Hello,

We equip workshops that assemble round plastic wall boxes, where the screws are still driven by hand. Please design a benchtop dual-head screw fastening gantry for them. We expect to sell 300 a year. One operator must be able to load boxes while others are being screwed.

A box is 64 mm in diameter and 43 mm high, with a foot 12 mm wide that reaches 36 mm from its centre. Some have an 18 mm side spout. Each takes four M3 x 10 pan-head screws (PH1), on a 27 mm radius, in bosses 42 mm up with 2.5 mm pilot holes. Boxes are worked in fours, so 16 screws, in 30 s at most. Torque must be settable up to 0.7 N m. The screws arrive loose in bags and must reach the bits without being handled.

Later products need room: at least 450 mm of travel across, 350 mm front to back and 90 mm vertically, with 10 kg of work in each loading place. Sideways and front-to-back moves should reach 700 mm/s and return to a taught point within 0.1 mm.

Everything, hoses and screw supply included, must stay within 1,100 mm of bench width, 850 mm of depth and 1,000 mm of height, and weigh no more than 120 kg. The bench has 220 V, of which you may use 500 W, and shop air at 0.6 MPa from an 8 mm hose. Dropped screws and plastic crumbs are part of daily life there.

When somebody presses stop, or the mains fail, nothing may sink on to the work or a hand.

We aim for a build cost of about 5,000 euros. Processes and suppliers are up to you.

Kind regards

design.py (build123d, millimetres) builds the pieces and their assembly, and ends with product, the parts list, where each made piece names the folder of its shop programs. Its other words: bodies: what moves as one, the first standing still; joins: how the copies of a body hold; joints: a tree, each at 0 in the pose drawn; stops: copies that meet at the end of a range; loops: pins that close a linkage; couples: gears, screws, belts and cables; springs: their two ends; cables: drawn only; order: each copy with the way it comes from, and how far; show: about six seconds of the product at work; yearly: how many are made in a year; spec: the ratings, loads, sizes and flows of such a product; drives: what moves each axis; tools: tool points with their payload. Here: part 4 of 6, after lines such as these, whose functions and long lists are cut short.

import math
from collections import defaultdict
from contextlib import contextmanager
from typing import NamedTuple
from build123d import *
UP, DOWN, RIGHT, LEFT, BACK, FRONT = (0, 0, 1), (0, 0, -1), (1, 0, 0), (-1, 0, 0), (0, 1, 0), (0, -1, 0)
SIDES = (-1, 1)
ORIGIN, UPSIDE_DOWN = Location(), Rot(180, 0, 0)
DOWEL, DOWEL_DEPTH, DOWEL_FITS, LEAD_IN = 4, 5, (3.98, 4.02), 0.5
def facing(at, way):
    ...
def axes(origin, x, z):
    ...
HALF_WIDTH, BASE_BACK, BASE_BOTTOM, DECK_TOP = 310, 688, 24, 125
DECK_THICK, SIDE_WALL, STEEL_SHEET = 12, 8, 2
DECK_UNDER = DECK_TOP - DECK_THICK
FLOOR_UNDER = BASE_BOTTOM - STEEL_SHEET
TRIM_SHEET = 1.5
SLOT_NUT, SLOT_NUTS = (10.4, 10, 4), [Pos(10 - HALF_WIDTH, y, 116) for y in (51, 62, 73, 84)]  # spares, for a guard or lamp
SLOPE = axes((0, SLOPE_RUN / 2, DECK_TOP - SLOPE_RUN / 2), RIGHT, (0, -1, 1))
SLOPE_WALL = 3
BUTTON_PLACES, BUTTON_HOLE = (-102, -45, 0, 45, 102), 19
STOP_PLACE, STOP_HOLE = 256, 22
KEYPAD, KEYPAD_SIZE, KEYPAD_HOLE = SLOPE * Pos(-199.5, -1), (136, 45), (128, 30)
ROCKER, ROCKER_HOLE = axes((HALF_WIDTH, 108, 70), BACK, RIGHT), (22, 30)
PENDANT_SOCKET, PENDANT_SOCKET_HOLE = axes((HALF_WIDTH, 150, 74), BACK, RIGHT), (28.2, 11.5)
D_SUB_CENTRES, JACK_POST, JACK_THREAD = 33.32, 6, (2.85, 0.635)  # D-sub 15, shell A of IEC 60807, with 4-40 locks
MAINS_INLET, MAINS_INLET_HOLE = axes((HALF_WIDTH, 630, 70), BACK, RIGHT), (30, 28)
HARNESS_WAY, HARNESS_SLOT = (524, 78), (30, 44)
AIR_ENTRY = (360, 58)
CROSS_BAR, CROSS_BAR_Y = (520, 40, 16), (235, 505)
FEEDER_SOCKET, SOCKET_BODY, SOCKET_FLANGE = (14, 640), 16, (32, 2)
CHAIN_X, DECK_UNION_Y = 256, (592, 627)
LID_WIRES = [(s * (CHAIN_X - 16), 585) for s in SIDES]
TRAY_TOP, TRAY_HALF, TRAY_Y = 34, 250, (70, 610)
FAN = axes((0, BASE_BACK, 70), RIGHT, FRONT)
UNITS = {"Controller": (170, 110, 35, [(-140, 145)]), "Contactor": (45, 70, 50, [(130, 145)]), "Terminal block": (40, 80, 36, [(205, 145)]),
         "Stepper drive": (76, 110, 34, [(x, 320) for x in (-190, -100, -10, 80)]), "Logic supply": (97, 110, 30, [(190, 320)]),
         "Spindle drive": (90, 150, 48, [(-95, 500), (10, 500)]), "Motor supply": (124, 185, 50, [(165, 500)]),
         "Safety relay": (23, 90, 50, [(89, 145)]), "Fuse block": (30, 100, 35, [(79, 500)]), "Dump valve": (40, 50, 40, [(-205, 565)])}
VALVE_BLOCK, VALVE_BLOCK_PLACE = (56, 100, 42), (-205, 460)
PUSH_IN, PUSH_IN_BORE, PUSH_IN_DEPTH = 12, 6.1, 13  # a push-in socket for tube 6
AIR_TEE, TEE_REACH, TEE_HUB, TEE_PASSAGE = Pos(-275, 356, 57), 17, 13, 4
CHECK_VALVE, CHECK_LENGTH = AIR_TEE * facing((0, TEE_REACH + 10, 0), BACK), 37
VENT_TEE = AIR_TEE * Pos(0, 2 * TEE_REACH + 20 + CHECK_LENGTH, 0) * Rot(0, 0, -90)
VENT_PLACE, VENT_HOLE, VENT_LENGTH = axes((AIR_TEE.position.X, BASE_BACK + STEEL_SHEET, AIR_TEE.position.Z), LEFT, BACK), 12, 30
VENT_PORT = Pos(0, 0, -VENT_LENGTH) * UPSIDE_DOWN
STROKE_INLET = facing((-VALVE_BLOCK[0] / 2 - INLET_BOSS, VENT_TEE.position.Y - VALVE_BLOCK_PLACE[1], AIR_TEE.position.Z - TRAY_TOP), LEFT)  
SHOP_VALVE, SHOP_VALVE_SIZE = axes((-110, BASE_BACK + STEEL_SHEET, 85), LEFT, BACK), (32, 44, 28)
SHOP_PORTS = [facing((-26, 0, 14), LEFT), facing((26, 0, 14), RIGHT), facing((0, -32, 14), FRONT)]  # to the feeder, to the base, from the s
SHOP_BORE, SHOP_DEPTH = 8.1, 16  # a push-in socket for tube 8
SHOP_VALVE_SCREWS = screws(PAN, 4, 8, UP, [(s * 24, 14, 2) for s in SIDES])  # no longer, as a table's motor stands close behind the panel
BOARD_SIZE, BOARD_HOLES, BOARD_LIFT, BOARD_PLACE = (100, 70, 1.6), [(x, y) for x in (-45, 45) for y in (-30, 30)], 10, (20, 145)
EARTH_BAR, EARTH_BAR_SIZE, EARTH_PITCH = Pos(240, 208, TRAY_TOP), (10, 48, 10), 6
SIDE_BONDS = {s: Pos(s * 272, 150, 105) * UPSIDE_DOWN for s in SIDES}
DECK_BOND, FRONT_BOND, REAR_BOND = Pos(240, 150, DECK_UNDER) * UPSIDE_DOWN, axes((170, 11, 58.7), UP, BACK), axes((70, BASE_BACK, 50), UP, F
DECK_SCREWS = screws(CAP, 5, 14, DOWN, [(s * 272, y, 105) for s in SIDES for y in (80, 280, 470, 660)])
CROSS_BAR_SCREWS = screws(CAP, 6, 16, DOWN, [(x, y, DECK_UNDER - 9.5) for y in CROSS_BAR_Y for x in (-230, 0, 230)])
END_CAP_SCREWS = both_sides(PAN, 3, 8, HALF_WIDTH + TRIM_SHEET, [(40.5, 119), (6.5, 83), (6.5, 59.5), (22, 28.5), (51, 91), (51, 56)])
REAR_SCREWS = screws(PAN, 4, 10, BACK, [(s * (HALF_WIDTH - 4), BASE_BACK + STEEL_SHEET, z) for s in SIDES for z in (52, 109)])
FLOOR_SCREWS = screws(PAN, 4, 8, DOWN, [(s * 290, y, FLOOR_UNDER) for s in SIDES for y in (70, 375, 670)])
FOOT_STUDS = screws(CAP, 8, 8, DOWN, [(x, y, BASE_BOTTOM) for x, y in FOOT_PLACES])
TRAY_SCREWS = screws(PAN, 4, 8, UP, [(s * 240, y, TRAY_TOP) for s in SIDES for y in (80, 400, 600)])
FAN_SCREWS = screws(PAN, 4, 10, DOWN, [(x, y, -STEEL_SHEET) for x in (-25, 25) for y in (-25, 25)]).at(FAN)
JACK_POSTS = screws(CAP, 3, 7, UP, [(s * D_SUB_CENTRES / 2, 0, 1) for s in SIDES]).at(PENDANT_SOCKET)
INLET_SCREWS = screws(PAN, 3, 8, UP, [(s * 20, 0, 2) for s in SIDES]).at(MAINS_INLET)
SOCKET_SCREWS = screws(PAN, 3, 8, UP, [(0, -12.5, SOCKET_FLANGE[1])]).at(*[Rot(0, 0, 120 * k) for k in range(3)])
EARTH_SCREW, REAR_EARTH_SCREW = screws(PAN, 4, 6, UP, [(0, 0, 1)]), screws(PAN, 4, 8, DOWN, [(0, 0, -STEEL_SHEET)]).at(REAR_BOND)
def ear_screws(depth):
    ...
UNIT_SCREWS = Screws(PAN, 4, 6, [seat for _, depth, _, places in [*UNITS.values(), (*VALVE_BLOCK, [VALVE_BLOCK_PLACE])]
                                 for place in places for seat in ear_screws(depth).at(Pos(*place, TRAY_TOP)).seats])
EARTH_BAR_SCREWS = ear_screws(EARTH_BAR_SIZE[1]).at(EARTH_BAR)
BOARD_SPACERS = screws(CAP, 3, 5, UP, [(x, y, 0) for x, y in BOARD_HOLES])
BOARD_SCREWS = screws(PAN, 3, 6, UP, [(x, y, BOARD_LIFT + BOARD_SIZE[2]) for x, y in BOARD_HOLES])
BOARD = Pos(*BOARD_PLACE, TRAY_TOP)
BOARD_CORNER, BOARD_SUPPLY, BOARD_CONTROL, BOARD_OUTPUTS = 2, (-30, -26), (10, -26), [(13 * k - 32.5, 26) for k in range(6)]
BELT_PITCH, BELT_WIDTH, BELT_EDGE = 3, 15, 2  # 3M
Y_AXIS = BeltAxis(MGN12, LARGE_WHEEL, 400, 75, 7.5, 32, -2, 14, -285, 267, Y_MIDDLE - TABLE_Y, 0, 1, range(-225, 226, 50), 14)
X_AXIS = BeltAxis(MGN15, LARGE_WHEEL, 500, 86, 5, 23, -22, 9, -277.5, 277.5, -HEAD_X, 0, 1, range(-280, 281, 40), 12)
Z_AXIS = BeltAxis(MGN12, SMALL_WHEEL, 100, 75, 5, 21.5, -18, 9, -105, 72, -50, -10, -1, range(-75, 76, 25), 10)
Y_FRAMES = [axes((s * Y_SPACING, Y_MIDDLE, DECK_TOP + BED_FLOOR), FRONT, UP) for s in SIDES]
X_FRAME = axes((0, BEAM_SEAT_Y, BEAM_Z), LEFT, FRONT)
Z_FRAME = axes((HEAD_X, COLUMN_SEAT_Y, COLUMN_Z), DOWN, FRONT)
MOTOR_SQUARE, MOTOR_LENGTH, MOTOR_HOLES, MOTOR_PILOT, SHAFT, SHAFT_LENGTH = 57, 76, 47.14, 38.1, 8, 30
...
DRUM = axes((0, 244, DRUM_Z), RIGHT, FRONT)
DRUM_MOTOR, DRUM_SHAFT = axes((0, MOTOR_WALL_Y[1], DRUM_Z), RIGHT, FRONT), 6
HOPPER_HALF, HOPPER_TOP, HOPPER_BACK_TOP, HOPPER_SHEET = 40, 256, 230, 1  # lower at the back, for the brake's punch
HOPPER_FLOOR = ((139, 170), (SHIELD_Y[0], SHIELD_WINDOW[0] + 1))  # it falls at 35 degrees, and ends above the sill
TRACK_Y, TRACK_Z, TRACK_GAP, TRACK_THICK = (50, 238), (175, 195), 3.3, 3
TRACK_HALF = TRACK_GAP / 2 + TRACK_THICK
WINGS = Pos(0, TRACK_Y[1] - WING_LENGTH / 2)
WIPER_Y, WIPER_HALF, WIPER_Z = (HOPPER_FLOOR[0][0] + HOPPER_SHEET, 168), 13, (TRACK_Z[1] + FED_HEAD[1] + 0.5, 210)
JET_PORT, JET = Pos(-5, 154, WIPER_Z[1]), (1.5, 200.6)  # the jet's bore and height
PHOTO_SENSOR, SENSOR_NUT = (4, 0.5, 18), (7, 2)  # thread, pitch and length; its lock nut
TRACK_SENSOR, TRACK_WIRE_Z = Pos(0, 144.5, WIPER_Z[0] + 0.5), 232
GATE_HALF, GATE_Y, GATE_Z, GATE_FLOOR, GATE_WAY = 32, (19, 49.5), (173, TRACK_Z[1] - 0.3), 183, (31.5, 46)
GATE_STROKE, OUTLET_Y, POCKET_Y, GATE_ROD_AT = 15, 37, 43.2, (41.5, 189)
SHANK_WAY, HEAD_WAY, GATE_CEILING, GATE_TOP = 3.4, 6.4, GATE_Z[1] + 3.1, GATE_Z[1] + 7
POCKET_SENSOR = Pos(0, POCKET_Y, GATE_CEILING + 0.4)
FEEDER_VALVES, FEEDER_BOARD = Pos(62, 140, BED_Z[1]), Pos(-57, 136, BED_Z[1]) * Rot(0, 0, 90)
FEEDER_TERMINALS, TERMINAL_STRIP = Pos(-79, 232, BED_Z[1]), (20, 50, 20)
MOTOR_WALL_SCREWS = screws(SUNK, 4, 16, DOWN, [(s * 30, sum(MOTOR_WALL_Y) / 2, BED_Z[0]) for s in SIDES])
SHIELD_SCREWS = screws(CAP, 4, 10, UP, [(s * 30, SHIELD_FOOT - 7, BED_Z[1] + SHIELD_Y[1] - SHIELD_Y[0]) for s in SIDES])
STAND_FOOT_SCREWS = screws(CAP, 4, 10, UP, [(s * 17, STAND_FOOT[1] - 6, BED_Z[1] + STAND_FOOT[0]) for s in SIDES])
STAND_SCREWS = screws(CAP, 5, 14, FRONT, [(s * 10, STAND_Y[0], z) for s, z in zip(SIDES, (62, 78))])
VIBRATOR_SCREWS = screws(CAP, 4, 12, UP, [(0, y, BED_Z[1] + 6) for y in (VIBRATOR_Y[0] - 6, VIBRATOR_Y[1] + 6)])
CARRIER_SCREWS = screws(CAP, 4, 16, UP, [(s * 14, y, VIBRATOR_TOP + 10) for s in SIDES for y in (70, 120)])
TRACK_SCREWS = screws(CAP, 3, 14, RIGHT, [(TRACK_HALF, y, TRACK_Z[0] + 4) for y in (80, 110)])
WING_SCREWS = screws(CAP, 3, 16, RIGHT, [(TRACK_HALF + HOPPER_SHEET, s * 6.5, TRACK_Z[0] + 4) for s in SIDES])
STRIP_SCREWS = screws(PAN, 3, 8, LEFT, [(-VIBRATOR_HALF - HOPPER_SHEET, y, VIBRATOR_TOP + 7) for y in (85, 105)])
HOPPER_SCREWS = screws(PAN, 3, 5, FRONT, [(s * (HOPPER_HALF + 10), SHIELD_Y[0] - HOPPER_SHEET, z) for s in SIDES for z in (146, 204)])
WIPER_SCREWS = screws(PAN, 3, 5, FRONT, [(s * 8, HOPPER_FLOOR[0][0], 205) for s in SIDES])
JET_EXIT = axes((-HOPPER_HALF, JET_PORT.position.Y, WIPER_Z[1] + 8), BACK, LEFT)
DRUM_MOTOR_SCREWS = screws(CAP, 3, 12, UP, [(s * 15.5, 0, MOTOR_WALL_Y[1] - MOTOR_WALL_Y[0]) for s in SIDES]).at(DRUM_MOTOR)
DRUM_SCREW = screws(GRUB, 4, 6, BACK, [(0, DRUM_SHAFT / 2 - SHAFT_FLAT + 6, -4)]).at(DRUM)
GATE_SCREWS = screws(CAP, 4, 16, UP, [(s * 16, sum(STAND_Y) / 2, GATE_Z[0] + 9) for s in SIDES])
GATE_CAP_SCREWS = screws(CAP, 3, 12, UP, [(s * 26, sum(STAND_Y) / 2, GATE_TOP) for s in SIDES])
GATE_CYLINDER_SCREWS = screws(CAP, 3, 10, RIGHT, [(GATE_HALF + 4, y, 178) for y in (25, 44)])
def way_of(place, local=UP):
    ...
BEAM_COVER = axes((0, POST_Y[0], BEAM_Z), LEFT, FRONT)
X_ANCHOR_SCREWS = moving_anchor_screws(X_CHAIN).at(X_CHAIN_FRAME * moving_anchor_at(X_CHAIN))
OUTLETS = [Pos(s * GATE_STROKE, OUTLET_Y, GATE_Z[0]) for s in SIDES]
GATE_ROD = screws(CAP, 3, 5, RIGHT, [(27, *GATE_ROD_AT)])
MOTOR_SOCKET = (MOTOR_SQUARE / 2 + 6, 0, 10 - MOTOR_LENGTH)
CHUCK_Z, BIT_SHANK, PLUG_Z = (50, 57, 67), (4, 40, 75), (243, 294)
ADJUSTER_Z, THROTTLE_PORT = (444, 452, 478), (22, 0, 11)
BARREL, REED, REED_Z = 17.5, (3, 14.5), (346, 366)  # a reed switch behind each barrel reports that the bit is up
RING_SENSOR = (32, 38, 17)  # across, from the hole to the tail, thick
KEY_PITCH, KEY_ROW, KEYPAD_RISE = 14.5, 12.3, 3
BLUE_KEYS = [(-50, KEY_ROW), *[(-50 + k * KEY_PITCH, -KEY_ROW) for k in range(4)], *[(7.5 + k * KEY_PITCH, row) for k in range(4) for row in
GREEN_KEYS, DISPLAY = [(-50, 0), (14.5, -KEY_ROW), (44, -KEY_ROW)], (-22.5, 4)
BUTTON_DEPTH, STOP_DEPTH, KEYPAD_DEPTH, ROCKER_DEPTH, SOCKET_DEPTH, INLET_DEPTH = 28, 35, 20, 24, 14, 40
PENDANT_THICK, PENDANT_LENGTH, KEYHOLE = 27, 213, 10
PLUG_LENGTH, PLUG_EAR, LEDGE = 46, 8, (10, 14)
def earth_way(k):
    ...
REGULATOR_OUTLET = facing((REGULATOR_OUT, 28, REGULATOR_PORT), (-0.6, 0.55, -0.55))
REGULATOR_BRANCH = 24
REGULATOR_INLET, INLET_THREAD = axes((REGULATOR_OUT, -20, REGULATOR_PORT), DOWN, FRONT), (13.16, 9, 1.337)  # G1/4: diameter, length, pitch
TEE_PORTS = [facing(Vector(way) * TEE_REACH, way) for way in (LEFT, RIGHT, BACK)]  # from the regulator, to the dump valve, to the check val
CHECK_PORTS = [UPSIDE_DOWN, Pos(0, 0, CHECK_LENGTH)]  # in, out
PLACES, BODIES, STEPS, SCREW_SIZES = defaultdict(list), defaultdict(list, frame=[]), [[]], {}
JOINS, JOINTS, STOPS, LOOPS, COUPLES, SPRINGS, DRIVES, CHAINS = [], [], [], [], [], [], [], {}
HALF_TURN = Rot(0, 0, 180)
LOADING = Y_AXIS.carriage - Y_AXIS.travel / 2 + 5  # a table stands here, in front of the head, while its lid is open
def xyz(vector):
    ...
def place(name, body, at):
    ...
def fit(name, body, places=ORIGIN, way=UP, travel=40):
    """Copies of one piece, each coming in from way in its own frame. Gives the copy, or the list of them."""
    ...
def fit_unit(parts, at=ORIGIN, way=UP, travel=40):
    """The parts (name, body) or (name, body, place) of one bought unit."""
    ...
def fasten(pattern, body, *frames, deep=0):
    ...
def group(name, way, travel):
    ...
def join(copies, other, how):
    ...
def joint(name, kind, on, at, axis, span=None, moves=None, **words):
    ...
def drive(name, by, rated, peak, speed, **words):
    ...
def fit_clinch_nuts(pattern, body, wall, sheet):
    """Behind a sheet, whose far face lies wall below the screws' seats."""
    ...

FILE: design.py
def fit_belt_axis(name, axis, frame, fixed, moving, dowels, torque, speed, brake=False, after=None):
    key, carriage = name[0].upper(), frame * Pos(axis.carriage, 0)
    rotor, idler, out = f"{name} rotor", f"{name} idler", way_of(frame)
    fit(f"{key} rail", fixed, [frame * Pos(0, s * axis.gauge) for s in SIDES], travel=25)
    fasten(rail_screws(axis), fixed, frame)
    with group(f"{name} motor", -out, 70):
        motor = fit_unit([("Brake motor" if brake else "Motor", fixed), ("Brake motor shaft" if brake else "Motor shaft", rotor)], frame * motor_at(axis))
        pulley = fit(f"Pulley {axis.wheel.teeth}", rotor, frame * pulley_at(axis))
        fasten(PULLEY_SCREW, rotor, frame * pulley_at(axis))
    fasten(motor_screws(axis), fixed, frame, deep=MOTOR_LENGTH)
    with group(f"{name} idler set", out, 45):
        at = frame * idler_at(axis)
        wheel = fit("Idler", idler, at)
        bearing = lambda level, way: fit_unit([("Bearing inner ring", fixed), ("Bearing outer ring", idler)], at * Pos(0, 0, level), way, 12)[1]
        join(bearing(BEARING_LEVELS[0], DOWN), wheel, "press")
        fit("Bearing spacer", fixed, at * Pos(0, 0, BEARING_LEVELS[0] + BEARING_WIDTH), travel=14)
        join(bearing(BEARING_LEVELS[1], UP), wheel, "press")
        pin = fit("Idler pin", fixed, at, DOWN, 30)
        join(fit("Idler block", fixed, at, UP, 30), pin, "press")
    # The endless belt goes over the pulley, and from below through the 3 mm between flange and block round the idler, which is lifted for this and screwed down after.
    belt = place(f"{key} belt", fixed, frame * Pos(0, 0, axis.floor))
    STEPS[-1].append({"put": [belt], "in_place": "wound"})
    fasten(IDLER_SCREWS, fixed, frame * idler_at(axis))
    with group(f"{name} belt clamp", out, 45):
        clamp = fit("Belt clamp", moving, carriage * clamp_at(axis))
        fit("Clamp pad", moving, carriage * clamp_at(axis), DOWN, 20)
        fasten(PAD_SCREWS, moving, carriage * clamp_at(axis))
    fit(f"Guide block {axis.guide.rail[0]}", moving, [carriage * at for at in blocks_at(axis)], RIGHT, (axis.rail + axis.saddle) / 2 - axis.carriage + 5)
    with group(f"{name} saddle", out, 50):
        saddle = fit(f"{key} saddle", moving, carriage)
        fit_dowels(dowels, moving, saddle)
        if key == "Y":
            join(fit("Glide strip", moving, [carriage * Pos(0, s * GLIDE_Y, Y_ROOF_TOP) for s in SIDES], travel=5), saddle, "glue")
        fit("Home flag", moving, carriage * flag_at(axis), RIGHT, 10)
        fasten(FLAG_SCREW, moving, carriage * flag_at(axis))
    fasten(block_screws(axis.guide).at(*blocks_at(axis)), moving, carriage)
    fasten(Y_CLAMP_SCREWS if key == "Y" else CLAMP_SCREWS, moving, carriage * clamp_at(axis), deep=20)
    fit("Home switch", fixed, frame * switch_at(axis), RIGHT, 14)
    fasten(SWITCH_SCREWS, fixed, frame * switch_at(axis))

    lead = axis.wheel.teeth * BELT_PITCH
    joint(name, "slide", fixed, carriage, LEFT, (axis.carriage - axis.travel / 2, axis.carriage + axis.travel / 2), moving, **({"after": after} if after else {}))
    joint(rotor, "hinge", fixed, frame * pulley_at(axis), UP)
    joint(idler, "hinge", fixed, frame * idler_at(axis), UP)
    COUPLES.append({"follows": rotor, "drive": name, "ratio": 360 / lead, "between": [pulley, clamp], "belt": belt})
    COUPLES.append({"follows": idler, "drive": rotor, "between": [wheel, pulley], "belt": belt})
    pull = round(1000 * torque / axis.wheel.radius)  # at rest; a stepper keeps 0.6 of it at full speed
    drive(name, motor, round(0.6 * pull), pull, speed, **({"brake": True} if brake else {}))


def fit_stops(stops, frame, body, *ends):
    for end in ends:
        seats, rod = stop_studs(stops, end).at(frame).seats, stops.rods[end > 0]
        if rod:
            fit(f"Stop rod {rod}", body, seats, travel=8)
        fit("Stop buffer", body, [seat * Pos(0, 0, rod) for seat in seats], travel=8)


def bends(chain, shift=0.0):
    angles = headings(chain, shift)
    return [b - a for a, b in zip([0, *angles], angles)]


def fit_chain(name, chain, frame, fixed, moving, toward_bend):
    key, places, end = name[0].upper(), [frame * at for at in link_places(chain)], frame * moving_anchor_at(chain)
    fit(f"{key} chain foot", fixed, frame, travel=20)
    fasten(fixed_anchor_screws(chain), fixed, frame, deep=15)
    fit(f"{key} chain head", moving, end, travel=12)
    fasten(moving_anchor_screws(chain), moving, end)
    bodies = [f"{name} link {k + 1}" for k in range(chain.links)]
    links = [place(f"{key} chain link", body, at) for body, at in zip(bodies, places)]
    STEPS[-1].extend({"put": links[first::2], "in_place": "opened"} for first in (0, 1))  # bought by the metre, and its ends snapped into the anchors
    for body, before, at, bend in zip(bodies, [fixed, *bodies], places, bends(chain)):
        joint(body, "hinge", before, at, FRONT, (-round(bend, 2), round(LINK_BEND - bend, 2)), limp=True)
    LOOPS.append({"between": [bodies[-1], moving], "at": xyz(end.position), "axis": xyz(way_of(frame, BACK))})
    CHAINS[name] = (chain, bodies, places, moving, end, toward_bend)


def fit_regulator(frame, knob, nuts=False):
    fit("Regulator bracket", "frame", frame, RIGHT, 20)
    fasten(REGULATOR_SCREWS, "frame", frame)
    if nuts:
        fit("Nut M4", "frame", [seat * Pos(0, 0, -STEEL_SHEET - CASE_SHEET) * UPSIDE_DOWN for seat in REGULATOR_SCREWS.at(frame).seats], travel=10)
    middle = Pos(REGULATOR_OUT, 0)
    fit_unit([("Regulator", "frame"), (knob, "frame", middle), ("Regulator bowl", "frame", middle), ("Regulator drain", "frame", middle),
              ("Filter element", "frame", middle), ("Inlet elbow", "frame", REGULATOR_INLET)], frame, DOWN, 45)
    fit("Regulator ring", "frame", frame * middle, UP, 45)


def fit_board(frame):
    fit("Board spacer", "frame", BOARD_SPACERS.at(frame).seats, travel=12)
    fit("Output board", "frame", frame * Pos(0, 0, BOARD_LIFT), travel=20)
    fasten(BOARD_SCREWS, "frame", frame)


def fit_on_ears(name, depth, frames):
    fit(name, "frame", frames, travel=55)
    fasten(ear_screws(depth), "frame", *frames)


def fit_dowels(places, body, seat):
    join(fit("Dowel", body, [at * Pos(0, 0, -DOWEL_DEPTH) for at in places], travel=8), seat, "press")


def fit_grommet(name, body, at, wall):
    join(fit(name, body, at, travel=8), wall, "press")  # held by soft ribs


def fit_bonds(*places):
    fit("Earth terminal", "frame", places, travel=10)
    fasten(EARTH_SCREW, "frame", *places)


def turned_over(z):
    return Pos(0, 0, 2 * z) * Rot(0, 180, 0)


def behind(at, wall):
    """The place of a nut on the far side of a wall."""
    return at * Pos(0, 0, -wall) * UPSIDE_DOWN

def build_base():
    fit_grommet("Wire grommet", "frame", [Pos(*at, DECK_TOP) for at in LID_WIRES], fit("Deck", "frame"))
    left = fit("Left side", "frame", way=LEFT, travel=50)
    fit_grommet("Hose grommet", "frame", facing((-HALF_WIDTH, *AIR_ENTRY), LEFT), left)
    for nut in reversed(SLOT_NUTS):
        join(fit("Slot nut", "frame", nut, FRONT, 50), left, "rests")
    right = fit("Right side", "frame", way=RIGHT, travel=50)
    fasten(DECK_SCREWS, "frame")
    for side, profile in zip(SIDES, (left, right)):
        fit_dowels(POST_DOWELS[side], "frame", profile)
    fit_bonds(*SIDE_BONDS.values(), DECK_BOND)
    fit("Foot", "frame", FOOT_STUDS.seats, travel=14)
    fit("Cross bar", "frame", [Pos(0, y, DECK_UNDER) for y in CROSS_BAR_Y], DOWN, 100)
    fasten(CROSS_BAR_SCREWS, "frame")
    with group("front", FRONT, 60):
        front = fit("Front profile", "frame")
        fit_bonds(FRONT_BOND)
        buttons = [SLOPE * Pos(x, 0) for x in BUTTON_PLACES]
        fit("Button", "frame", buttons, travel=35)
        fit("Button nut", "frame", [behind(at, SLOPE_WALL) for at in buttons], travel=30)
        fit_unit([("Stop collar", "frame"), ("Stop knob", "frame")], SLOPE * Pos(STOP_PLACE, 0), travel=25)
        fit("Stop contacts", "frame", SLOPE * Pos(STOP_PLACE, 0), DOWN, 20)
        keys = [(name, "frame", Pos(*at, KEYPAD_RISE - 0.4)) for name, places in (("Blue key", BLUE_KEYS), ("Green key", GREEN_KEYS), ("Keypad display", [DISPLAY])) for at in places]
        join(fit_unit([("Keypad", "frame"), ("Keypad face", "frame", Pos(0, 0, KEYPAD_RISE - 1)), *keys], KEYPAD, travel=25)[0], front, "snap")
    fit("End cap", "frame", Pos(HALF_WIDTH, 0), RIGHT, 10)
    fit("End cap", "frame", Pos(-HALF_WIDTH - TRIM_SHEET, 0), LEFT, 10)
    fasten(END_CAP_SCREWS, "frame")
    join(fit("Rocker switch", "frame", ROCKER, travel=30), right, "snap")
    fit("Pendant socket", "frame", PENDANT_SOCKET, travel=20)
    fit("Jack post", "frame", JACK_POSTS.seats, travel=12)
    fit("Pendant plug", "frame", PENDANT_SOCKET, travel=12)
    fit("Thumbscrew", "frame", JACK_POSTS.at(Pos(JACK_POST + PLUG_EAR, 0)).seats, travel=16)
    fit("Mains inlet", "frame", MAINS_INLET, travel=45)
    fasten(INLET_SCREWS, "frame")
    fit("Deck union", "frame", [Pos(s * CHAIN_X, y, DECK_TOP) for s in SIDES for y in DECK_UNION_Y], travel=25)
    fit("Feeder socket", "frame", Pos(*FEEDER_SOCKET, DECK_TOP), travel=20)
    fasten(SOCKET_SCREWS, "frame", Pos(*FEEDER_SOCKET, DECK_TOP))
    fit_regulator(MAIN_REGULATOR, "Regulator knob")
    fit("Air tee", "frame", AIR_TEE, RIGHT, 30)
    fit("Check valve", "frame", CHECK_VALVE, travel=20)
    fit("Air tee", "frame", VENT_TEE, BACK, 30)


def build_y_axis(n, frame):
    ends = [frame * end for end in BED_END_FRAMES]
    bed = fit("Y bed", "frame", frame)
    fit_grommet("Wire grommet", "frame", frame * Pos(*Y_SWITCH_WIRE), bed)
    fit_belt_axis(f"y{n}", Y_AXIS, frame, "frame", f"table {n}", [frame * Pos(Y_AXIS.carriage, 0) * at for at in SADDLE_DOWELS], 2.0, 800)
    fit("End block", "frame", ends)
    fasten(END_BLOCK_SCREWS, "frame", *ends)
    fasten(Y_TENSION, "frame", frame)
    fit_stops(Y_STOPS, frame, "frame", *SIDES)
    fit("Y cover", "frame", frame)
    fit("End plate", "frame", ends, RIGHT, 10)
    fasten(END_PLATE_SCREWS, "frame", *ends)
    fasten(Y_COVER_SCREWS, "frame", *ends)


def build_gantry():
    post = fit("Left post", "frame", way=LEFT)
    fit_grommet("Wire grommet", "frame", facing((-HALF_WIDTH, *X_SWITCH_WIRE), RIGHT), post)
    fit("Right post", "frame", way=RIGHT)
    fasten(POST_SCREWS, "frame", deep=POST_THICK)
    with group("beam", UP, 100):
        beam = fit("Beam", "frame", X_FRAME)
        fit_grommet("Hose grommet", "frame", X_FRAME * facing((-X_MOTOR_WIRE, 0, BEAM_BACK), DOWN), beam)
        fit_belt_axis("x", X_AXIS, X_FRAME, "frame", "carriage", COLUMN_DOWELS, 2.0, 800)
    fasten(BEAM_SCREWS, "frame", deep=POST_THICK)
    fasten(X_TENSION, "frame", X_FRAME, deep=POST_THICK)
    fit_stops(X_STOPS, X_FRAME, "frame", *SIDES)
    fit("Beam cover", "frame", BEAM_COVER)
    fasten(BEAM_COVER_SCREWS, "frame")
    fit("Post cap", "frame", POST_CAPS, travel=10)
    fasten(POST_CAP_SCREWS, "frame", *POST_CAPS)
    fit("Cable plate", "frame", CABLE_PLATE, travel=10)
    fasten(CABLE_PLATE_SCREWS, "frame", CABLE_PLATE)


def build_column():
    caps = [Z_FRAME * cap for cap in CAP_FRAMES]
    fit("Column", "carriage", Z_FRAME)
    fasten(COLUMN_SCREWS, "carriage", Z_FRAME, deep=25)
    fit_belt_axis("z", Z_AXIS, Z_FRAME, "carriage", "head", HEAD_DOWELS, 1.3, 300, brake=True, after={"y1": LOADING})  # with no fixture under the head
    fit("Z cover", "carriage", Z_FRAME)
    for k, (cap, end) in enumerate(zip(caps, (1, -1)), 1):
        with group(f"column end {k}", way_of(cap, RIGHT), 55):
            fit("Column cap", "carriage", cap)
            fit_stops(Z_STOPS, Z_FRAME, "carriage", end)
    fasten(CAP_SCREWS, "carriage", *caps)
    fasten(Z_COVER_SCREWS, "carriage", *caps)
    fasten(Z_TENSION, "carriage", Z_FRAME)
    with group("hood", UP, 55):
        hood = fit("Hood", "carriage", HOOD)
        fit_clinch_nuts(JUNCTION_SCREWS.at(HOOD), "carriage", 3 + TRIM_SHEET, hood)
        fit_clinch_nuts(X_ANCHOR_SCREWS, "carriage", 3 + TRIM_SHEET, hood)
    fit_grommet("Wire grommet", "carriage", HOOD * facing((-HOOD_HALF, *Z_SWITCH_WIRE), LEFT), hood)
    fasten(HOOD_SCREWS, "carriage", HOOD)
    fit("Sensor junction", "carriage", HOOD * JUNCTION, travel=20)
    fasten(JUNCTION_SCREWS, "carriage", HOOD)
    fit_chain("x", X_CHAIN, X_CHAIN_FRAME, "frame", "carriage", 1)
    fit("Head plate", "head", HEAD, FRONT)
    fasten(HEAD_SCREWS, "head", HEAD)


def outboard(n):
    """The frames of tool n's nose and cylinder, with x pointing outboard."""
    tool, turn = HEAD * TOOLS[n - 1], HALF_TURN if n == 1 else ORIGIN
    return tool * turn, tool * CYLINDERS[n - 1] * turn


def throttles_at(n):
    """The lower one's branch points up, the upper one's down."""
    return [outboard(n)[1] * axes((CYLINDER_BLOCK / 2, 0, z), way, RIGHT) for z, way in zip(PORT_LEVELS, (UP, DOWN))]


def build_tool(n):
    tool, (nose_at, cylinder_at) = HEAD * TOOLS[n - 1], outboard(n)
    rod_at, rod, driver, spindle = tool * CYLINDERS[n - 1], f"rod {n}", f"driver {n}", f"spindle {n}"
    fit("Tool rail", "head", tool * TOOL_RAIL, travel=20)
    fasten(TOOL_RAIL_SCREWS, "head", tool)
    fit("Guide block 12", driver, [tool * at for at in TOOL_BLOCKS], RIGHT, 170)
    fit("Buffer", "head", TOOL_BUFFER.at(tool).seats, travel=20)
    with group(f"slide {n}", FRONT, 40):
        fit_dowels([tool * at for at in SHELF_DOWELS], driver, fit("Slider", driver, tool))
        shelf = fit("Shelf", driver, tool, DOWN, 10)
        fasten(SHELF_SCREWS, driver, tool)
    fasten(SLIDER_SCREWS, driver, tool)
    with group(f"cylinder {n}", UP, 180):
        fit("Cylinder bracket", "head", rod_at)
        cylinder = fit_unit([("Cylinder", "head"), ("Piston rod", rod)], cylinder_at, travel=95)
        fit("Thin nut M6", rod, rod_at * Pos(0, 0, COUPLER_Z[1]), DOWN, 16)
        push_rod = fit("Push rod", rod, rod_at, DOWN, 16)
        spring = fit("Cushion spring", rod, rod_at * Pos(0, 0, SHELF_Z[1]), DOWN, 80)
        fit("Throttle", "head", throttles_at(n), travel=10)
        switch, band = fit("Reed switch", "head", rod_at, BACK, 20), place("Switch band", "head", rod_at)
        STEPS[-1].append({"put": [band], "in_place": "wound"})
        join([switch, cylinder[0]], band, "clamp")
    for pattern in BRACKET_SCREWS:
        fasten(pattern, "head", rod_at)
    nut = fit("Lock nut M5", rod, behind(rod_at * Pos(0, 0, SHELF_Z[0]), 0), travel=14)
    with group(f"nose {n}", FRONT, 40):
        nose = fit("Nose", "head", nose_at)
        join(fit("Spout", "head", nose_at * INLET * Pos(0, 0, INLET_FACE - TUBE_SEAT), travel=12), nose, "press")
        for k, at in enumerate((nose_at, nose_at * HALF_TURN)):
            jaw, seats = f"jaw {2 * n - 1 + k}", [at * facing((0, y, JAW_SPRING_Z), BACK) for y in JAW_SPRING_SEATS]
            SPRINGS.append({"copy": fit("Jaw spring", "head", seats[0], travel=12), "from": ["head", xyz(seats[0].position)], "to": [jaw, xyz(seats[1].position)]})
            leaf = fit("Jaw", jaw, at, BACK, 14)
            join(fit("Jaw pin", "head", nose_at * facing((-8, -SIDES[k] * JAW_PIVOT[0], JAW_PIVOT[1]), LEFT), travel=22), nose, "press")
            joint(jaw, "hinge", "head", at * Pos(0, *JAW_PIVOT), RIGHT, (0, JAW_OPENS))
            STOPS.append({"joint": jaw, "at": 0, "between": [leaf, nose]})
        arm = fit("Nose arm", "head", tool * (turned_over(ARM_THICK / 2) if n == 1 else ORIGIN), UP if n == 2 else DOWN, 16)
        fasten(NOSE_SCREW, "head", nose_at)
        fit_dowels([tool * at for at in ARM_DOWELS], "head", arm)
    fasten(ARM_SCREW, "head", tool)
    with group(f"screwdriver {n}", UP, 170):
        top = [(name, driver, Pos(0, PLUG_Y, z)) for name, z in (("Driver socket", DRIVER_LEVELS[3]), ("Driver plug", PLUG_Z[0]))]
        unit = fit_unit([("Driver boss", driver), ("Spindle", spindle), ("Driver case", driver), ("Driver foot", driver), ("Driver cap", driver), *top], tool)
        fit("Bit", spindle, tool, DOWN, 30)
        fasten(BIT_SCREW, spindle, tool)
    fasten(DRIVER_SCREWS, driver, tool)
    fit("Ring sensor", f"sensor {n}", RING_SENSORS[n - 1], travel=20)

    joint(f"sensor {n}", "ball", "head", RING_SENSORS[n - 1], UP, slack=True)  # threaded on the feed tube, and held along it by its lead and a tie
    joint(f"stroke {n}", "slide", "head", rod_at * Pos(0, 0, PLATE_HEIGHT), UP, (0, STROKE), rod)
    joint(f"cushion {n}", "slide", rod, rod_at * Pos(0, 0, SHELF_Z[1]), UP, (0, CUSHION), driver)
    joint(spindle, "hinge", driver, tool * Pos(0, 0, CHUCK_Z[2]), DOWN)
    STOPS.extend([{"joint": f"cushion {n}", "at": 0, "between": [shelf, nut]}, {"joint": f"cushion {n}", "at": CUSHION, "between": [shelf, push_rod]}])
    SPRINGS.append({"copy": spring, "from": [driver, xyz((rod_at * Pos(0, 0, SHELF_Z[1])).position)], "to": [rod, xyz((rod_at * Pos(0, 0, COUPLER_Z[0])).position)]})
    drive(f"stroke {n}", cylinder, 86, 120, 300)  # bore 16 less rod 6, at 0.5 and 0.7 MPa
    drive(spindle, unit[:2], 0.8, 2.5, 1800 * 6)


def inline_throttles_at(n):
    side = SIDES[n - 1]
    return [axes((side * (CHAIN_X + across), 456, 200), UP, (-0.1 * side, 1, 0.45)) for across in (-8, 4)]


def build_fixture(n):
    at, table, lid, side = FIXTURES[n - 1], f"table {n}", f"lid {n}", SIDES[n - 1]
    fit_dowels([at * dowel for dowel in SUB_DOWELS], table, fit("Table plate", table, at, travel=15))
    fasten(SADDLE_SCREWS, table, Y_FRAMES[n - 1] * Pos(Y_AXIS.carriage, 0))
    fit("Chain strip", table, at * (turned_over(LAMINATE + 1.5) if side < 0 else ORIGIN), (0, 0, side), 10)
    fasten(ARM_STRIP_SCREWS._replace(seats=[Pos(side * x, y, z) for x, y, z in (seat.position for seat in ARM_STRIP_SCREWS.seats)]), table, at)
    with group(f"fixture {n}", UP, 15):
        fit("Sub plate", table, at)
        fit("Pillar", table, [at * Pos(x, y, 2 * LAMINATE) for x, y in PILLAR_PLACES], travel=20)
        with group(f"nest {n}", UP, 20):
            tier = fit("Tier plate", table, at)
            fit_dowels([at * dowel for dowel in NEST_DOWELS], table, tier)
            fit("Nest", table, at, travel=15)
            fit("Lid rest", table, at, travel=15)
            fasten(REST_SCREWS, table, at)
        fasten(PILLAR_SCREWS, table, at)
        fit("Lug", table, [at * lug for lug in LUGS], travel=20)
        fasten(LUG_SCREWS.at(*LUGS), table, at)
        arms = fit("Lid arm", lid, [at * arm for arm in LID_ARMS], travel=30)
        fit("Pivot pin", lid, at * facing((LID_ARM_HALF - LID_ARM_X, *LID_PIVOT), LEFT), travel=32)
        actuator = fit_unit([("Lid actuator", table), ("Lid actuator shaft", lid), ("Lid switch", table)], at, LEFT, 32)[:2]
        fasten(ACTUATOR_SCREWS, table, at)
        join(fit("Cross pin", lid, at * LID_ARMS[1] * CROSS_PIN * Pos(0, 0, -CROSS_PIN_SIZE[1] / 2), travel=20), arms[1], "press")
        fasten(PIVOT_SCREW.at(LID_ARMS[0] * Pos(0, SHAFT_FLAT), LID_ARMS[1]), lid, at)
    fasten(SUB_SCREWS, table, at, deep=40)
    boxes = [at * Pos(x, y, NEST_Z[0]) * (HALF_TURN if x < 0 else ORIGIN) for x, y in BOX_PLACES]
    join(fit("Plain box" if side < 0 else "Spouted box", table, boxes, travel=15), tier, "rests")
    fit("Lid pin", lid, [at * Pos(x, y, NEST_Z[1]) for x, y in LID_PIN_PLACES])
    fit("Lid", lid, at, FRONT, 180)
    fasten(LID_PIN_SCREWS, lid, at)
    fit("Washer M4", lid, [seat * Pos(0, 0, -LID_WASHER[2]) for seat in LID_SCREWS.at(*LID_ARMS).at(at).seats], travel=6)
    fasten(LID_SCREWS.at(*LID_ARMS), lid, at)
    fit_chain(f"y{n}", Y_CHAIN, Y_CHAIN_FRAMES[n - 1], "frame", table, -1)
    fit("Inline throttle", table, inline_throttles_at(n), RIGHT, 20)
    joint(lid, "hinge", table, at * Pos(0, *LID_PIVOT), LEFT, (0, LID_OPENS), after={f"y{n}": LOADING})
    drive(lid, actuator, 0.7, 1.0, 120)


FERRITE = facing((358, 151, 114), (-0.85, 0.2, 0.5))


def close_base():
    with group("electrics", DOWN, 70):
        floor = fit("Floor plate", "frame")
        join(fit("Standoff", "frame", [seat * Pos(0, 0, FLOOR_UNDER - TRAY_TOP) for seat in TRAY_SCREWS.seats], DOWN, 14), floor, "press")
        with group("tray", UP, 15):
            tray = fit("Tray", "frame")
            for pattern, above in ((UNIT_SCREWS, 2), (BOARD_SPACERS.at(BOARD), 0), (EARTH_BAR_SCREWS, 2)):
                fit_clinch_nuts(pattern, "frame", above + STEEL_SHEET, tray)
        fasten(TRAY_SCREWS, "frame")
        for name, (_, depth, _, places) in {**UNITS, "Valve block": (*VALVE_BLOCK, [VALVE_BLOCK_PLACE])}.items():
            fit_on_ears(name, depth, [Pos(*at, TRAY_TOP) for at in places])
        fit_board(BOARD)
        fit_on_ears("Earth bar", EARTH_BAR_SIZE[1], [EARTH_BAR])
    fasten(FLOOR_SCREWS, "frame")
    with group("rear", BACK, 25):
        fit("Rear panel", "frame")
        fit("Fan", "frame", FAN, travel=10)
        fasten(FAN_SCREWS, "frame")
        fasten(REAR_EARTH_SCREW, "frame")
        fit("Earth terminal", "frame", REAR_BOND, travel=10)
        fit("Nut M4", "frame", REAR_BOND * Pos(0, 0, 1), travel=10)
        fit("Shop valve", "frame", SHOP_VALVE, travel=20)
        fasten(SHOP_VALVE_SCREWS, "frame", SHOP_VALVE)
        fit("Nut M4", "frame", [behind(seat, 2 + STEEL_SHEET) for seat in SHOP_VALVE_SCREWS.at(SHOP_VALVE).seats], travel=10)
        fit("Vent button", "frame", VENT_PLACE, travel=35)
        fit("Vent nut", "frame", behind(VENT_PLACE, STEEL_SHEET), travel=32)
    fasten(REAR_SCREWS, "frame")
    pegs = fasten(PENDANT_PEGS, "frame")
    pendant = [place("Pendant", "frame", PENDANT), place("Pendant screen", "frame", PENDANT * Pos(0, -43, PENDANT_THICK - 1))]
    STEPS[-1].append({"put": pendant, "path": [[0, 0, KEYHOLE], [20, 0, 0]]})
    JOINS.extend([pendant[0], peg, "rests"] for peg in pegs)
    fit("Ferrite", "frame", FERRITE, DOWN, 20)


def on_front(x, z, y=0.0):
    return FEEDER * axes((x, y, z), RIGHT, FRONT)


# One for each blast, set so that a screw reaches the jaws at 4 m/s or less, and one for the wiper's jet
FEEDER_THROTTLES = [axes((x, y, 165), FRONT, UP) for x, y in ((60, 110), (76, 110), (-62, 154))]


def fit_photo_sensor(at, top):
    fit("Photo sensor", "frame", at, travel=16)
    fit("Sensor nut", "frame", at * Pos(0, 0, top - at.position.Z), travel=PHOTO_SENSOR[2])

def build_feeder_works():
    at = FEEDER
    fit("Feeder bed", "frame", at)
    fit_on_ears("Feeder valves", VALVE_BLOCK[1], [at * FEEDER_VALVES])
    fit_on_ears("Feeder terminals", TERMINAL_STRIP[1], [at * FEEDER_TERMINALS])
    fit_board(at * FEEDER_BOARD)
    fit("Vibrator", "frame", at)
    fasten(VIBRATOR_SCREWS, "frame", at)
    fit("Track carrier", "frame", at, travel=15)
    fasten(CARRIER_SCREWS, "frame", at)
    fit("Track rail", "frame", [at * Pos(x, 0) for x in (TRACK_GAP / 2, -TRACK_GAP / 2 - TRACK_THICK)], travel=15)
    fasten(TRACK_SCREWS, "frame", at)
    fit("Lock nut M3", "frame", [behind(seat, TRACK_GAP + 2 * TRACK_THICK) for seat in TRACK_SCREWS.at(at).seats], travel=10)
    fit("Hold down", "frame", at, LEFT, 30)
    fasten(STRIP_SCREWS, "frame", at)
    with group("hopper", BACK, 110):
        fit("Drum shield", "frame", at)
        hopper = fit("Hopper", "frame", at, FRONT, 10)
        fasten(HOPPER_SCREWS, "frame", at)
        with group("wiper", UP, 65):
            fit("Wiper", "frame", at)
            fit_photo_sensor(at * TRACK_SENSOR, WIPER_Z[1])
            fit("Blast elbow", "frame", at * JET_PORT * Rot(0, 0, 90), travel=10)
        fasten(WIPER_SCREWS, "frame", at)
        fit_grommet("Wire grommet", "frame", [at * JET_EXIT, at * facing((0, HOPPER_FLOOR[0][0], TRACK_WIRE_Z), FRONT)], hopper)
    fasten(SHIELD_SCREWS, "frame", at)
    bolts = WING_SCREWS.at(at * WINGS).seats
    fit("Rail spacer", "frame", [behind(seat, HOPPER_SHEET + TRACK_THICK) for seat in bolts], (0, -1, 0), 8)
    fit("Wing", "frame", [at * WINGS, at * WINGS * HALF_TURN], RIGHT, 10)
    fasten(WING_SCREWS, "frame", at * WINGS)
    fit("Lock nut M3", "frame", [behind(seat, 2 * (TRACK_HALF + HOPPER_SHEET)) for seat in bolts], travel=10)
    with group("drum drive", BACK, 40):
        fit("Motor wall", "frame", at)
        motor = fit_unit([("Gear motor", "frame"), ("Gear motor shaft", "drum")], at * DRUM_MOTOR, DOWN, 26)
        fasten(DRUM_MOTOR_SCREWS, "frame", at)
        fit("Drum", "drum", at * DRUM, travel=18)
        fasten(DRUM_SCREW, "drum", at)
    fasten(MOTOR_WALL_SCREWS, "frame", at)
    fit("Stand foot", "frame", at, FRONT, 45)
    fasten(STAND_FOOT_SCREWS, "frame", at)
    fit("Separator stand", "frame", at, FRONT, 30)
    fasten(STAND_SCREWS, "frame", at)
    with group("separator set", UP, 45):
        gate = fit("Separator", "frame", at)
        join(fit("Spout", "frame", [behind(at * outlet, -TUBE_SEAT) for outlet in OUTLETS], travel=12), gate, "press")
        with group("separator drive", RIGHT, 50):
            cylinder = fit_unit([("Separator cylinder", "frame"), ("Separator rod", "separator", GATE_ROD.seats[0])], at)
            fit("Separator slide", "separator", at, LEFT, 10)
        fasten(GATE_CYLINDER_SCREWS, "frame", at)
    fasten(GATE_SCREWS, "frame", at, deep=16)
    fit("Separator cap", "frame", at, travel=10)
    fasten(GATE_CAP_SCREWS, "frame", at)
    fit("Blast elbow", "frame", [at * outlet * Pos(0, 0, GATE_TOP - GATE_Z[0]) for outlet in OUTLETS], travel=10)
    fit_photo_sensor(at * POCKET_SENSOR, GATE_TOP)
    fit("Inline throttle", "frame", [at * throttle for throttle in FEEDER_THROTTLES], RIGHT, 20)
    joint("drum", "hinge", "frame", at * DRUM, UP)
    joint("separator", "slide", "frame", at * GATE_ROD.seats[0], UP, (-GATE_STROKE, 0))
    drive("drum", motor, 0.8, 2.0, 120)
    drive("separator", cylinder, 33, 46, 200)  # bore 10 less rod 4, at 0.5 and 0.7 MPa


def build_feeder():
    # It stands on its own feet and hangs on the machine only by its tubes and cable; it counts to the frame
    at = FEEDER
    with group("feeder", RIGHT, 60):
        pan = fit("Feeder pan", "frame", at)
        fit_clinch_nuts(CASE_SCREWS.at(at), "frame", 2 * CASE_SHEET, pan)
        with group("feeder works", UP, 70):
            build_feeder_works()
        fit("Feeder foot", "frame", FEEDER_FEET.at(at).seats, travel=14)
        for name, lamp in zip(("Green lamp", "Red lamp"), LAMP_PLACES):
            fit(name, "frame", on_front(*lamp, CASE_SHEET), travel=26)
            fit("Lamp nut", "frame", behind(on_front(*lamp, CASE_SHEET), CASE_SHEET) * Rot(0, 0, 90), travel=24)
        join(fit("Small plug", "frame", [on_front(*p, CASE_SHEET) for p in LOW_PLUGS], travel=10), pan, "snap")
        join(fit("Large plug", "frame", on_front(*LARGE_PLUG, CASE_SHEET), travel=10), pan, "snap")
        fit_grommet("Hose grommet", "frame", [at * facing((x, CASE_DEPTH - CASE_SHEET, z), BACK) for x, z in (*HOSE_EXITS, *SERVICE_EXITS)], pan)
        with group("feeder case", UP, 170):
            back = fit("Feeder back", "frame", at)
            fit_clinch_nuts(HINGE_SCREWS.at(at), "frame", HINGE_LEAF + CASE_SHEET, back)
            sides = [fit("Feeder side", "frame", at * Pos(x, 0), way, 10) for x, way in ((0, RIGHT), (-CASE_HALF - CASE_INNER, LEFT))]
            shell = fit("Feeder shell", "frame", at, FRONT, 10)
            join(sides, back, "weld")
            join(sides, shell, "weld")
            studs = [at * stud for stud in SCREEN_STUDS]
            join(fit("Clinch stud", "frame", studs, DOWN, 14), shell, "press")
            fit("Touch screen", "frame", at * SCREEN, DOWN, 14)
            fit("Nut M3", "frame", [stud * Pos(0, 0, CASE_SHEET + 2) for stud in studs], travel=12)
            join(fit("Small plug", "frame", [on_front(*p) for p in SMALL_PLUGS], travel=10), shell, "snap")
            fit("Handle", "frame", at * Pos(0, HANDLE_Y, CASE_TOP), travel=10)
            fasten(HANDLE_SCREWS, "frame", at)
            fit_regulator(at * FEEDER_REGULATOR, "Blue knob", nuts=True)
        fasten(CASE_SCREWS, "frame", at)
        with group("lid", UP, 40):
            lid = fit("Feeder lid", "feeder lid", at)
            fit_clinch_nuts(LID_HINGE_SCREWS.at(at), "feeder lid", HINGE_LEAF + CASE_SHEET, lid)
            fit("Lid knob", "feeder lid", at * LID_KNOB, travel=10)
            fit("Nut M4", "feeder lid", behind(at * LID_KNOB, CASE_SHEET), travel=8)
        hinges = [fit_unit([("Hinge leaf", "frame"), ("Hinge flap", "feeder lid")], at * HINGE * Pos(s * HINGE_X, 0), travel=10) for s in SIDES]
        fasten(HINGE_SCREWS, "frame", at)
        fasten(LID_HINGE_SCREWS, "feeder lid", at)
        with group("hatch", UP, 15):
            hatch = fit("Hatch", "frame", at)
            join(fit("Clinch stud", "frame", [at * stud for stud in HATCH_STUDS], DOWN, 14), hatch, "press")
        join(hatch, back, "rests")
    joint("feeder lid", "hinge", "frame", at * HINGE * Pos(0, 0, HINGE_AXIS), LEFT, (0, FEEDER_LID_OPENS), holds_by=hinges[0])
    STOPS.append({"joint": "feeder lid", "at": 0, "between": [lid, shell]})


FEEDER_LID_OPENS = 127  # back against the handle

build_base()
for number in (1, 2):
    build_y_axis(number, Y_FRAMES[number - 1])
build_gantry()
build_column()
for number in (1, 2):
    build_tool(number)
for number in (1, 2):
    build_fixture(number)
close_base()
build_feeder()


# ================================================================ cables and tubes

CABLES = []
BLACK_CABLE, GREY_CABLE, GREEN_CABLE, RED_WIRE, EARTH_WIRE, CLEAR_TUBE = "black rubber", "#7c7e82 plastic", "#1c6e38 plastic", "#b82a24 plastic", "#8fb62c plastic", "clear"
WIRING_Z = 90  # over the units and under the cross bars


def point(body, at, way):
    return [body, xyz(at), xyz(Vector(way).normalized())]


def on(body, at, way=UP, local=(0, 0, 0)):
    return point(body, (at * Pos(*local)).position, way_of(at, way))


def routed(body, radius, *corners):
    """Straight runs with round bends."""
    corners = [Vector(c) for c in corners]
    through = [point(body, corners[0], corners[1] - corners[0])]
    for before, here, after in zip(corners, corners[1:], corners[2:]):
        into, out = (here - before).normalized(), (after - here).normalized()
        reach = radius * math.tan(math.radians(into.get_angle(out)) / 2)
        through += [point(body, here - into * reach, into), point(body, here + out * reach, out)] if reach > 0.5 else []
    return through + [point(body, corners[-1], corners[-1] - corners[-2])]


def draped(*through):
    """Gives each (body, place) the direction between its neighbours."""
    at = [Vector(p[1]) for p in through]
    return [p if len(p) == 3 else point(p[0], at[k], (at[k + 1] - at[k]).normalized() + (at[k] - at[k - 1]).normalized()) for k, p in enumerate(through)]


def cable(d, finish, *through):
    CABLES.append({"d": d, "finish": finish, "through": draped(*through)})


def wire(d, finish, *corners, body="frame"):
    cable(d, finish, *routed(body, 3 * d + 1, *corners))


def cable_tie(body, at, way, d):
    ring = [facing(at, way) * Rot(0, 0, 45 * k) * Pos(d / 2, 0) for k in range(9)]
    cable(1.6, "#e8e8e2 plastic", *[on(body, place, BACK) for place in ring])


def twin(*corners):
    """Plus and return, side by side."""
    for side, finish in zip(SIDES, (RED_WIRE, BLACK_CABLE)):
        wire(1.6, finish, *[Vector(corner) + Vector(0.9, 0.6, 0.6) * side for corner in corners])


def riser(x, y, z):
    return [(x, y, z), (x, y, WIRING_Z)]


def terminal(unit, end, slot, k=0):
    """From a ledge of a unit, at its front (-1) or back (1), up to the wiring."""
    width, depth, height, places = UNITS.get(unit, (*VALVE_BLOCK, [VALVE_BLOCK_PLACE]))
    return riser(places[k][0] + 6.5 * slot, places[k][1] + end * (depth - LEDGE[0]) / 2, TRAY_TOP + LEDGE[1])


def on_board(frame, at):
    return tuple((frame * Pos(*at, BOARD_LIFT + BOARD_SIZE[2] + 3)).position)


def lead(at, start, length):
    return [(at * Pos(0, 0, start)).position, (at * Pos(0, 0, start + math.copysign(length, start))).position]


def through_chain(name, across, up):
    chain, bodies, places, moving, end, _ = CHAINS[name]
    return [*[on(body, at, RIGHT, (chain.pitch / 2, across, up)) for body, at in zip(bodies, places)], on(moving, end, RIGHT, (ANCHOR_LENGTH, -across, -up))]


def up_the_post(across, out):
    """The corners from the base into the left post and the beam, for a place in the bundle."""
    x, low, high = -326.5 - out, HARNESS_WAY[0] + across, HARNESS_Y - 0.5 + across
    return [(-252, low, WIRING_Z), (-285, low, 68 - out), (x, low, 68 - out), (x, low, 160), (x, high, 340), (x, high, 440 + out)]


def to_carriage(start, across, out):
    y, top = X_CHAIN_FRAME.position.Y + across, X_CHAIN_FRAME.position.Z + out
    corners = [*start, *up_the_post(across, out), (-226 - out, y - 3.5, 440 + out), (-226 - out, y - 3.5, 501 + out), (-196, y, 501 + out), (-168, y, top), (-160, y, top)]
    return [*routed("frame", 19, *corners), *through_chain("x", across, out)]


def wire_base():
    inlet, rocker = MAINS_INLET.position - (INLET_DEPTH, 0, 0), ROCKER.position - (ROCKER_DEPTH, 0, 0)
    board = lambda at: riser(*on_board(BOARD, at))
    wire(6, GREY_CABLE, inlet, (248, inlet.Y, inlet.Z), (248, rocker.Y + 6, rocker.Z), rocker + (0, 6, 0))  # live and neutral in one sheath
    wire(6, GREY_CABLE, rocker - (0, 6, 0), (250, rocker.Y - 6, rocker.Z), (236, 80, WIRING_Z), *terminal("Terminal block", -1, 1)[::-1])
    way = lambda k: riser(*(EARTH_BAR * earth_way(k)).position)[::-1]
    tail = lambda bond: [(bond * Pos(0, -y, 2.5)).position for y in (16, 34)]
    earths = [[*tail(FRONT_BOND), (tail(FRONT_BOND)[1].X, 40, 62), (232, 80, WIRING_Z)], [*tail(SIDE_BONDS[-1]), (-240, 200, WIRING_Z)], [*tail(DECK_BOND), (225, 196, WIRING_Z)],
              [*tail(SIDE_BONDS[1]), (262, 205, WIRING_Z)], terminal("Terminal block", 1, 2), [*tail(REAR_BOND), (tail(REAR_BOND)[1].X, 660, 56), (90, 615, WIRING_Z)],
              [inlet - (0, 8, 8), (240, inlet.Y - 8, 62), (240, 580, WIRING_Z)]]
    for k, start in enumerate(earths):
        wire(3, EARTH_WIRE, *start, *way(k))
    pairs = [(5, BLACK_CABLE, terminal("Terminal block", 1, 1), terminal("Logic supply", -1, 5)), (5, BLACK_CABLE, terminal("Terminal block", -1, -2), terminal("Contactor", -1, 2)),
             (5, BLACK_CABLE, terminal("Contactor", 1, 1), terminal("Motor supply", -1, 8)),
             (6, RED_WIRE, terminal("Motor supply", -1, -1), terminal("Fuse block", 1, 2)),
             *[(4, RED_WIRE, terminal("Fuse block", -1, k - 2), terminal("Stepper drive", 1, 3, k)) for k in range(4)],
             *[(5, RED_WIRE, terminal("Fuse block", 1, k - 2), terminal("Spindle drive", -1, 4, k)) for k in range(2)],
             (4, RED_WIRE, terminal("Logic supply", -1, -2), terminal("Controller", 1, 12)), (4, RED_WIRE, terminal("Logic supply", -1, -3), terminal("Safety relay", 1, 1)),
             (4, RED_WIRE, terminal("Safety relay", -1, -1), board(BOARD_SUPPLY)), (3, RED_WIRE, terminal("Safety relay", 1, -1), terminal("Dump valve", -1, 1)),
             (3, GREY_CABLE, terminal("Safety relay", -1, 0), terminal("Controller", -1, 11)), (3, GREY_CABLE, terminal("Dump valve", -1, 2), terminal("Controller", 1, -11)),
             (3, RED_WIRE, board(BOARD_OUTPUTS[4]), terminal("Contactor", -1, -2)), (6, CLEAR_TUBE, terminal("Dump valve", -1, -2), terminal("Valve block", 1, -3)),
             *[(4, GREY_CABLE, terminal("Controller", 1, 2 * k - 3), terminal("Stepper drive", -1, 0, k)) for k in range(4)],
             *[(4, GREY_CABLE, terminal("Controller", 1, 6 + 2 * k), terminal("Spindle drive", -1, -4, k)) for k in range(2)],
             (4, GREY_CABLE, terminal("Controller", -1, 12), board(BOARD_CONTROL)),
             (4, RED_WIRE, board(BOARD_OUTPUTS[5]), terminal("Stepper drive", -1, 3, 1))]
    for d, finish, start, end in pairs:
        wire(d, finish, *start, *end[::-1])
    for k in range(4):
        twin(*board(BOARD_OUTPUTS[k]), *terminal("Valve block", -1, k)[::-1])
    stop = SLOPE * Pos(STOP_PLACE, 0)
    wire(4, RED_WIRE, *lead(stop, -STOP_DEPTH, 14), (STOP_PLACE - 30, 78, WIRING_Z), *terminal("Safety relay", -1, 1)[::-1])
    for k, x in enumerate(BUTTON_PLACES):
        wire(3, GREY_CABLE, *lead(SLOPE * Pos(x, 0), -BUTTON_DEPTH, 16), (x - 12, 76, WIRING_Z), *terminal("Controller", -1, k + 1)[::-1])
    wire(3, GREY_CABLE, *lead(KEYPAD, -KEYPAD_DEPTH, 18), *terminal("Controller", -1, -6)[::-1])
    wire(4, GREY_CABLE, *lead(PENDANT_SOCKET, -SOCKET_DEPTH, 32), (245, 205, WIRING_Z), *terminal("Controller", 1, 11)[::-1])
    twin(*lead(FAN * Pos(0, 8), 15, 25), (90, 610, WIRING_Z), *terminal("Logic supply", 1, -4)[::-1])
    wire(5, GREY_CABLE, *riser(*FEEDER_SOCKET, DECK_UNDER - 4), *terminal("Controller", 1, 10)[::-1])
    wire(3, RED_WIRE, *riser(FEEDER_SOCKET[0] + 4, FEEDER_SOCKET[1], DECK_UNDER - 4), *terminal("Safety relay", 1, 0)[::-1])
    for n, frame in enumerate(Y_FRAMES):
        socket = (frame * motor_at(Y_AXIS) * Pos(*MOTOR_SOCKET)).position
        wire(5, BLACK_CABLE, socket, socket - (0, 17, 0), (socket.X, socket.Y - 17, WIRING_Z), *terminal("Stepper drive", 1, -3, 2 + n)[::-1])
        start, hole = (frame * switch_at(Y_AXIS) * Pos(5, 0, 6.6)).position, (frame * Pos(*Y_SWITCH_WIRE)).position
        wire(3, GREY_CABLE, start, (hole.X, hole.Y, start.Z), (hole.X, hole.Y, WIRING_Z), *terminal("Controller", 1, n - 7)[::-1])
    socket = (X_FRAME * motor_at(X_AXIS) * Pos(*MOTOR_SOCKET)).position
    *post, top = up_the_post(0, -8)
    wire(5, BLACK_CABLE, *terminal("Stepper drive", 1, -3, 0), *post, top, (X_MOTOR_WIRE, *top[1:]), (X_MOTOR_WIRE, socket.Y, socket.Z), socket)
    y, z = X_SWITCH_WIRE
    wire(3, GREY_CABLE, *terminal("Controller", 1, -12), (-262, 511, WIRING_Z), (-327, 511, 80), (-327, y, 200), (-327, y, z), (-X_AXIS.rail / 2 - SWITCH_GAP - 5, y, z))
    entry = Vector(-HALF_WIDTH, *AIR_ENTRY)
    seated = lambda mouth: (mouth * Pos(0, 0, -PUSH_IN_DEPTH)).position
    supply, to_dump, to_check = (seated(AIR_TEE * port) for port in TEE_PORTS)
    check_in, check_out = (seated(CHECK_VALVE * port) for port in CHECK_PORTS)
    strokes = seated(Pos(*VALVE_BLOCK_PLACE, TRAY_TOP) * STROKE_INLET)
    cable(6, CLEAR_TUBE, on("frame", MAIN_REGULATOR * REGULATOR_OUTLET, local=(0, 0, REGULATOR_BRANCH)),
          point("frame", entry + (1, 0, 0), (1, -0.42, -0.1)), *routed("frame", 19, supply - (PUSH_IN_DEPTH + 2, 0, 0), supply))
    turn = to_dump + (34, 0, 0)
    wire(6, CLEAR_TUBE, to_dump, turn, (turn.X, 378, WIRING_Z), (-256, 545, WIRING_Z), *terminal("Dump valve", 1, -2)[::-1])
    wire(6, CLEAR_TUBE, to_check, check_in)
    to_vent, from_check, to_strokes = (seated(VENT_TEE * port) for port in TEE_PORTS)
    wire(6, CLEAR_TUBE, check_out, from_check)
    wire(6, CLEAR_TUBE, to_strokes, strokes)
    wire(6, CLEAR_TUBE, to_vent, seated(VENT_PLACE * VENT_PORT))
    # From the shop's valve one tube runs under the left post, and one behind the base, on top of the feed tubes
    to_feeder, to_base = ((SHOP_VALVE * port * Pos(0, 0, -SHOP_DEPTH)).position for port in SHOP_PORTS[:2])
    base, feeder = ((regulator * REGULATOR_INLET * Pos(8, 0, 14)).position for regulator in (MAIN_REGULATOR, FEEDER * FEEDER_REGULATOR))
    wire(8, CLEAR_TUBE, to_base, to_base - (45, 0, 0), (-205, to_base.Y, 4.5), (base.X, to_base.Y, 4.5), (base.X, base.Y, 4.5), base)
    wire(8, CLEAR_TUBE, to_feeder, to_feeder + (45, 0, 0), (-15, 725, 12.5), (feeder.X, 725, 12.5), (feeder.X, feeder.Y, 12.5), feeder)

def wire_head():
    # The loops over the head are the slack for Z and the strokes; they hang free between the hood and their plugs
    plugs = [HEAD * tool * Pos(0, PLUG_Y, PLUG_Z[1]) for tool in TOOLS]
    arch = [[("head", (-233, 340, 645)), ("head", (-205, 320, 660)), point("driver 1", (-179.5, 319, 660), RIGHT)],
            [("head", (-222, 328, 648)), ("head", (-168, 303, 661)), ("head", (-118, 310, 669)), point("driver 2", (-85.5, 319, 661), (1, 0, -0.25))]]
    for k, across in enumerate((-7, -0.8)):
        cable(6, GREEN_CABLE, *to_carriage(terminal("Spindle drive", -1, 0, k), across, -2.3), ("carriage", (-205, 552 + across, 592)), ("carriage", (-241 - 6 * k, 515, 608)),
              ("carriage", (-243 - 6 * k, 460, 626)), ("head", (-243 - 6 * k, 385, 630)), *arch[k], on(f"driver {k + 1}", plugs[k], DOWN))
    socket = (Z_FRAME * motor_at(Z_AXIS) * Pos(*MOTOR_SOCKET)).position
    cable(5, BLACK_CABLE, *to_carriage(terminal("Stepper drive", 1, -3, 1), 4.9, -2.3), ("carriage", (-165, 560, 590)), ("carriage", (-190, 550, 560)), ("carriage", (-172, 530, 522)),
          point("carriage", socket + (-20, 0, -22), RIGHT), point("carriage", socket, UP))
    box = HOOD * JUNCTION
    cable(3, BLACK_CABLE, *to_carriage(terminal("Controller", 1, -10), 9.1, -2.3), ("carriage", (-160, 563, 592)), ("carriage", (-186, 540, 594)), on("carriage", box, DOWN, (-8, 0, 16)))
    switch = Z_FRAME * switch_at(Z_AXIS) * Pos(5, 0, 6.6)
    hole = (HOOD * Pos(-HOOD_HALF, *Z_SWITCH_WIRE)).position
    wire(3, BLACK_CABLE, switch.position, (switch.position.X, hole.Y, hole.Z), hole - (14, 0, 0), (hole.X - 11, 470, 599), (box * Pos(14, 5, 11)).position, body="carriage")
    tails = [on(f"sensor {n}", at, LEFT, (RING_SENSOR[1] - 1, 0, 0)) for n, at in enumerate(RING_SENSORS, 1)]
    loops = [[("head", (-172, 300, 652)), ("head", (-140, 292, 640)), ("head", (-137, 282, 612)), ("head", (-160, 266, 588))],
             [("head", (-168, 296, 660)), ("head", (-105, 298, 660)), ("head", (-70, 292, 610)), ("head", (-52, 290, 562))]]
    for k in range(2):
        cable(3, BLACK_CABLE, on("carriage", box, UP, (2 + 6 * k, 0, 16)), ("carriage", (-215, 490, 610)), ("carriage", (-236, 450, 628 + 4 * k)), ("head", (-237, 385, 633 + 4 * k)), ("head", (-220, 322, 644 + 4 * k)),
              *loops[k], tails[k])
    for k, over in enumerate(([], [(-75, 406, 662), (-147, 408, 668)])):
        cable(2.5, BLACK_CABLE, on("carriage", box, UP, (2 + 6 * k, 6, 16)), ("carriage", (-208, 490, 614)), ("carriage", (-220, 452, 642 + 3 * k)), ("head", (-200, 414, 657 + 3 * k)),
              *[("head", p) for p in over[::-1]], on("head", HEAD * TOOLS[k] * CYLINDERS[k], UP, (0, BARREL / 2 + 3, REED_Z[0])))
    wrap = [Vector(p) for p in ((-200, 553, 588), (-236, 520, 612), (-226, 455, 655), (-198, 410, 670), (-147, 396, 681), (-80, 396, 672))]
    bodies = ["carriage"] * 3 + ["head"] * 3
    cable(14, BLACK_CABLE, point("carriage", wrap[0], (-1, -0.3, 0.1)), *zip(bodies[1:-1], wrap[1:-1]), point("head", wrap[-1], (1, 0, -0.2)))  # spiral wrap round the air tubes
    for at, way, d in (((-112, 303, 661), RIGHT, 28), ((-167, 298, 656), RIGHT, 22), ((-224, 325, 642), (-0.6, 0.75, -0.2), 24), ((-246, 220, 520), UP, TUBE + 1.6)):
        cable_tie("head", at, way, d)
    for k, across in enumerate((-6.6, -2.2, 2.2, 6.6)):
        n, upper = k // 2 + 1, k % 2
        port = throttles_at(n)[upper] * Pos(*THROTTLE_PORT)
        shift = Vector(0, 0, across / 3)
        inside = [(body, p + shift) for body, p in zip(bodies, wrap)][:3 if n == 1 else 6]
        turn = ("head", port.position + ((-8, 24, 28) if n == 1 else (-10, 16, 30))) if not upper else ("head", port.position + ((-6, 22, -30) if n == 1 else (-14, 14, -26)))
        cable(4, CLEAR_TUBE, *to_carriage(terminal("Valve block", -1, k - 2), across, 3.2), *inside, turn, on("head", port, LEFT))
